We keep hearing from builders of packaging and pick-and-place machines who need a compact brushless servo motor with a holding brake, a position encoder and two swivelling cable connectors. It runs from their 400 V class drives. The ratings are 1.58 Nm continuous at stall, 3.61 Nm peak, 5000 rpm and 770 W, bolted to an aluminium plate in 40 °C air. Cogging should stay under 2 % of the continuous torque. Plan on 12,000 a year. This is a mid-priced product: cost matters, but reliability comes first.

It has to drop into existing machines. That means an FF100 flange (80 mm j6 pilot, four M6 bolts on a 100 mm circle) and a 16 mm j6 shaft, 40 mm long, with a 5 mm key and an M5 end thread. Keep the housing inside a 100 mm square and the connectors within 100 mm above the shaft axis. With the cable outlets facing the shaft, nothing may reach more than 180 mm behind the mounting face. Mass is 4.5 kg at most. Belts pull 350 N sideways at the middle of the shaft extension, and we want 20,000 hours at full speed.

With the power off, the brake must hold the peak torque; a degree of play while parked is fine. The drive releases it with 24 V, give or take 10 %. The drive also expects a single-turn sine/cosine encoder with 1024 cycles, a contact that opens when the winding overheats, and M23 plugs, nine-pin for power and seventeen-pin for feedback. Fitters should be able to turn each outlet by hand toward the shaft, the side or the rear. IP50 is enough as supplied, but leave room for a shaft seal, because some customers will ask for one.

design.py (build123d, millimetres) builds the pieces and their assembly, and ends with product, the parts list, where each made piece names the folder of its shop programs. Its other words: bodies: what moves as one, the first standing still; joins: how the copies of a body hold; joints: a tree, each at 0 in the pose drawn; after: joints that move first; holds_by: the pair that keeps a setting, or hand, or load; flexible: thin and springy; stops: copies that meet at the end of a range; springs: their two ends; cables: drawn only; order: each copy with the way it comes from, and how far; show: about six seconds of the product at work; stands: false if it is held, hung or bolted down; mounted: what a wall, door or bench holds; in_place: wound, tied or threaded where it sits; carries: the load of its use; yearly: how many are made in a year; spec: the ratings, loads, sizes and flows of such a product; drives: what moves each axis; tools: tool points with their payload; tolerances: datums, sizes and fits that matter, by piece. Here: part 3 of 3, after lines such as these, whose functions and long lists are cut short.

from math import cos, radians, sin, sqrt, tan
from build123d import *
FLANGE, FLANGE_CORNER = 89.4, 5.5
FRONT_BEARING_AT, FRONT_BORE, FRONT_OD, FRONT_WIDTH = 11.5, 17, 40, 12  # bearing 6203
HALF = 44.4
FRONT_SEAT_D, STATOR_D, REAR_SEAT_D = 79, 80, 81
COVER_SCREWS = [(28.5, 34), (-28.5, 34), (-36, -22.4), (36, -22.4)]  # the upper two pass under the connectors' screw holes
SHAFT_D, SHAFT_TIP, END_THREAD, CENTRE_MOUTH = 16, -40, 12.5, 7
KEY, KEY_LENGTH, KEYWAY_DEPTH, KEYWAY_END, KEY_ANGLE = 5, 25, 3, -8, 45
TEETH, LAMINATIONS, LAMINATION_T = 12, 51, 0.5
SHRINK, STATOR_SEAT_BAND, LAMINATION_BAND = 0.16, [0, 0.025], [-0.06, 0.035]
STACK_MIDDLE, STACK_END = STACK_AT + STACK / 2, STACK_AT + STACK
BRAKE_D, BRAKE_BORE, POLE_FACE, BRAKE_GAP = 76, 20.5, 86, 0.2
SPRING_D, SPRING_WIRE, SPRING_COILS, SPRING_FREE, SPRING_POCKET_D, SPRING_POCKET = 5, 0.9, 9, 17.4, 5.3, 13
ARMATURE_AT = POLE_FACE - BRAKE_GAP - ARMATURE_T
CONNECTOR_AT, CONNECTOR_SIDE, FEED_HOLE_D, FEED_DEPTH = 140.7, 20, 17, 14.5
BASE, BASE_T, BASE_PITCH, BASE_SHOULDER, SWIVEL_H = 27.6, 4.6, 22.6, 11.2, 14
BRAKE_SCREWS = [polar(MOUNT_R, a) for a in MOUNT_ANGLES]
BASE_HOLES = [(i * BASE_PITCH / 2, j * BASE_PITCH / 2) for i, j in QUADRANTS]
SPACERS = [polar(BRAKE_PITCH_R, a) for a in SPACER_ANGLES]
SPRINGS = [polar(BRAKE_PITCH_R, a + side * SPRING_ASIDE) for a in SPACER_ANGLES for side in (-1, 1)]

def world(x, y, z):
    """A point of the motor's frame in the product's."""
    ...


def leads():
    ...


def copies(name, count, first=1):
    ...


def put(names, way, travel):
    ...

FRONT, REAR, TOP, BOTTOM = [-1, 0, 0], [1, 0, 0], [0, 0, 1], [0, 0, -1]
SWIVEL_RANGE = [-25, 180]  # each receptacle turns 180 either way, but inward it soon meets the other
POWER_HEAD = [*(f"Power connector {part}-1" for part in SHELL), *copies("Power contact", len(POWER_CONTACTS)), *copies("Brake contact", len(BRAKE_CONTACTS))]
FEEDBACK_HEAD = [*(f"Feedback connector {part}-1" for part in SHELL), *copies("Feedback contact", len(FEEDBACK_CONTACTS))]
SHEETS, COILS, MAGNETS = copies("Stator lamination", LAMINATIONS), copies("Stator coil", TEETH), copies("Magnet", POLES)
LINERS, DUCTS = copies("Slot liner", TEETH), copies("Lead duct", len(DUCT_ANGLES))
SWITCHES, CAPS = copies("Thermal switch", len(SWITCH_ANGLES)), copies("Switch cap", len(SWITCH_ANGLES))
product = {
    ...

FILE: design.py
    "joints": [
        # the brake coil draws the armature in, and the springs return it
        {"name": "brake release", "type": "slide", "on": "frame", "moves": "armature", "at": world(0, 0, ARMATURE_AT), "axis": REAR, "range": [0, BRAKE_GAP]},
        {"name": "shaft", "type": "hinge", "on": "frame", "moves": "rotor", "at": world(0, 0, FRONT_BEARING_AT), "axis": FRONT, "after": {"brake release": BRAKE_GAP}},
        {"name": "power swivel", "type": "hinge", "on": "frame", "moves": "power connector", "at": world(CONNECTOR_SIDE, HALF + SWIVEL_H, CONNECTOR_AT),
         "axis": BOTTOM, "range": SWIVEL_RANGE, "holds_by": ["Power connector elbow-1", "Power connector base-1"]},
        {"name": "feedback swivel", "type": "hinge", "on": "frame", "moves": "feedback connector", "at": world(-CONNECTOR_SIDE, HALF + SWIVEL_H, CONNECTOR_AT),
         "axis": TOP, "range": SWIVEL_RANGE, "holds_by": ["Feedback connector elbow-1", "Feedback connector base-1"]},
    ],
    "stops": [
        {"joint": "brake release", "at": 0, "between": ["Armature-1", "Friction disc-1"]},
        {"joint": "brake release", "at": BRAKE_GAP, "between": ["Armature-1", "Brake body-1"]},
    ],
    "springs": [{"copy": name, "from": ["frame", world(x, y, POLE_FACE + SPRING_POCKET)], "to": ["armature", world(x, y, POLE_FACE - BRAKE_GAP)]}
                for name, (x, y) in zip(copies("Brake spring", len(SPRINGS)), SPRINGS)],
    "drives": [{"joint": "shaft", "by": [SHEETS[LAMINATIONS // 2], "Rotor core-1"], "rated": 1.58, "peak": 3.61, "speed": 5000 * 6, "brake": True}],
    "tools": [{"on": "Shaft-1", "at": world(0, 0, SHAFT_TIP / 2), "payload_kg": 35}],
    # Supply, all from the servo drive, which also holds the fuses, the stop circuit and the brake's surge suppressor:
    #   inverter, 400 V class, 2.4 A at stall and 7.1 A peak: power contacts A, B, C, three 0.5 mm2 leads, phase plug and socket, connection board, stator coils
    #   protective earth: power contact D, 0.5 mm2 lead, earth lug on a toothed washer on the rear housing's spot-faced boss
    #   brake output, 24 V 0.55 A: contacts F, G, two 0.25 mm2 leads, brake plug and socket, brake coil
    #   thermal input, 24 V 10 mA: feedback contacts 13, 14, two double-insulated leads, thermal plug and socket, three switches in series
    #   encoder supply, 9 V 80 mA, and the sine, cosine and data pairs: feedback contacts 11, 12 and 1 to 6, eight leads, encoder plug
    "cables": leads(),
    "order": [
        {"put": ["Body-1"]},
        put("Stator dowel-1", BOTTOM, 10),
        {"group": "stator", "steps": [
            {"put": SHEETS[:1]},
            *(put(sheet, REAR, 5) for sheet in SHEETS[1:]),
            put("End insulator-1", FRONT, 20),
            put("End insulator-2", REAR, 20),
            put(LINERS, REAR, 45),
            {"put": COILS, "in_place": "wound"},
            *(put([switch, cap], REAR, 15) for switch, cap in zip(SWITCHES, CAPS)),
            put("Connection board-1", REAR, 15),
            put(DUCTS, REAR, 15),
            put(["Phase socket-1", "Thermal socket-1"], REAR, 20)]},
        put("@stator", REAR, 105),
        {"put": ["Winding resin-1"], "in_place": "poured"},
        {"group": "flange", "steps": [
            {"put": ["Front flange-1"]},
            put(["Front bearing inner ring-1", "Front bearing outer ring-1"], FRONT, 30),
            put("Bearing shim-1", FRONT, 20),
            put("Bore retaining ring-1", FRONT, 20),
            put("Front O-ring-1", REAR, 20)]},
        put("@flange", FRONT, 25),
        put(copies("Housing screw", 4), FRONT, 25),
        {"group": "brake coil", "steps": [{"put": ["Brake bobbin-1"]}, {"put": ["Brake coil-1"], "in_place": "wound"}]},
        {"group": "brake", "steps": [
            {"put": ["Brake body-1"]},
            put("@brake coil", FRONT, 20),
            put("Brake socket-1", REAR, 10),
            put(copies("Brake spacer", len(SPACERS)), FRONT, 15),
            put(copies("Brake spring", len(SPRINGS)), FRONT, 20),
            put("Armature-1", FRONT, 15),
            put("Friction disc-1", FRONT, 10),  # centred by a mandrel until the springs clamp it
            put("Brake plate-1", FRONT, 10),
            put(copies("Plate screw", len(SPACERS)), FRONT, 20)]},
        {"group": "housing", "steps": [{"put": ["Rear housing-1"]}, put("Rear O-ring-1", FRONT, 15), put("Wave spring-1", FRONT, 20),
                                       put("Bearing O-ring-1", FRONT, 15)]},
        {"group": "rotor", "steps": [
            {"put": ["Shaft-1"]},
            put("Rotor core-1", REAR, 100),
            put(MAGNETS, REAR, 100),
            {"put": ["Rotor band-1"], "in_place": "wound"},
            put("Hub key-1", [0, -sin(radians(KEY_ANGLE)), cos(radians(KEY_ANGLE))], 20),
            put("Brake hub-1", REAR, 65),
            put("Hub retaining ring-1", REAR, 55),
            put("@brake", REAR, 60),  # the shaft is turned until the hub's teeth find the disc's
            put(["Rear bearing inner ring-1", "Rear bearing outer ring-1"], REAR, 20),
            put("@housing", REAR, 25),
            put(copies("Brake screw", len(BRAKE_SCREWS)), REAR, 55)]},
        # The rotor goes in between two guided centres, which take the magnets' pull. The front one's sleeve backs the bearing's inner ring,
        # and the rear one presses on the shaft's end. The ducts find the brake's notches and the wall's windows.
        put("@rotor", REAR, 170),
        put(copies("Housing screw", 4, first=5), REAR, 55),
        put("Shaft retaining ring-1", FRONT, 60),
        put("Toothed lock washer-1", REAR, 40),
        put("Earth lug-1", REAR, 40),
        put("Earth screw-1", REAR, 45),
        put(copies("Connector O-ring", 2), TOP, 10),
        put(["Power connector base-1", *POWER_HEAD], TOP, 20),
        put(["Feedback connector base-1", *FEEDBACK_HEAD], TOP, 20),
        *({"put": [f"Connector screw-{k}"], "path": [[0, 0, 10.3], [0.8 * x, 0, 0]]} for k, (x, _) in enumerate(BASE_HOLES * 2, 1)),
        put(["Phase plug-1", "Thermal plug-1", "Brake plug-1"], REAR, 45),  # they come through the feed holes on the connectors' leads
        {"group": "encoder", "steps": [
            {"put": ["Encoder body-1", "Encoder shaft-1", "Encoder plug-1"]},
            put("Encoder tether-1", FRONT, 20),
            put("Tether screw-1", TOP, 10),
            put("Tether screw-2", BOTTOM, 10)]},
        put("@encoder", REAR, 50),
        put("Centre screw-1", REAR, 60),
        put(copies("Post screw", 2), REAR, 40),
        put("Cover gasket-1", REAR, 10),
        put("Rear cover-1", REAR, 10),
        put(copies("Cover screw", len(COVER_SCREWS)), REAR, 15),
        put("Warning label-1", [0, -1, 0], 10),
        put("Warning label-2", [0, 1, 0], 10),
        put("Nameplate-1", BOTTOM, 10),
        put("Shaft key-1", [0, -sin(radians(KEY_ANGLE)), cos(radians(KEY_ANGLE))], 10),
    ],
    "show": [
        {"move": {"power swivel": 90, "feedback swivel": 90}, "seconds": 1},
        {"move": {"brake release": BRAKE_GAP}, "seconds": 0.3},
        {"move": {"shaft": 720}, "seconds": 2},
        {"move": {"shaft": 450}, "seconds": 0.8},
        {"move": {"shaft": 0}, "seconds": 1},
        {"move": {"brake release": 0}, "seconds": 0.3},
        {"move": {"power swivel": 0, "feedback swivel": 0}, "seconds": 1},
    ],
    "stands": False,
    "mounted": ["Front flange-1"],
    "carries": [{"on": ["Shaft-1"], "newtons": 350}],
    "tolerances": {
        "Body": {"features": [{"at": [STATOR_D / 2, 0, STACK_MIDDLE], "size": STATOR_SEAT_BAND}]},
        "Stator lamination": {"features": [{"at": [(STATOR_D + SHRINK) / 2, 0, LAMINATION_T / 2], "size": LAMINATION_BAND}]},
    },
    "spec": {
        "size": [203.4, FLANGE, 132], "grams": 3700, "volts": 400, "watts": 770, "ip": 50,
        "mates": [["Front flange-1", "PCD 100"], ["Shaft-1", "M5"]],
        "loads": [{"on": "Shaft-1", "newtons": 350, "way": [0, 0, -1], "at": world(0, 0, SHAFT_TIP / 2)}, {"joint": "shaft", "newton_metres": 3.61}],
    },
}
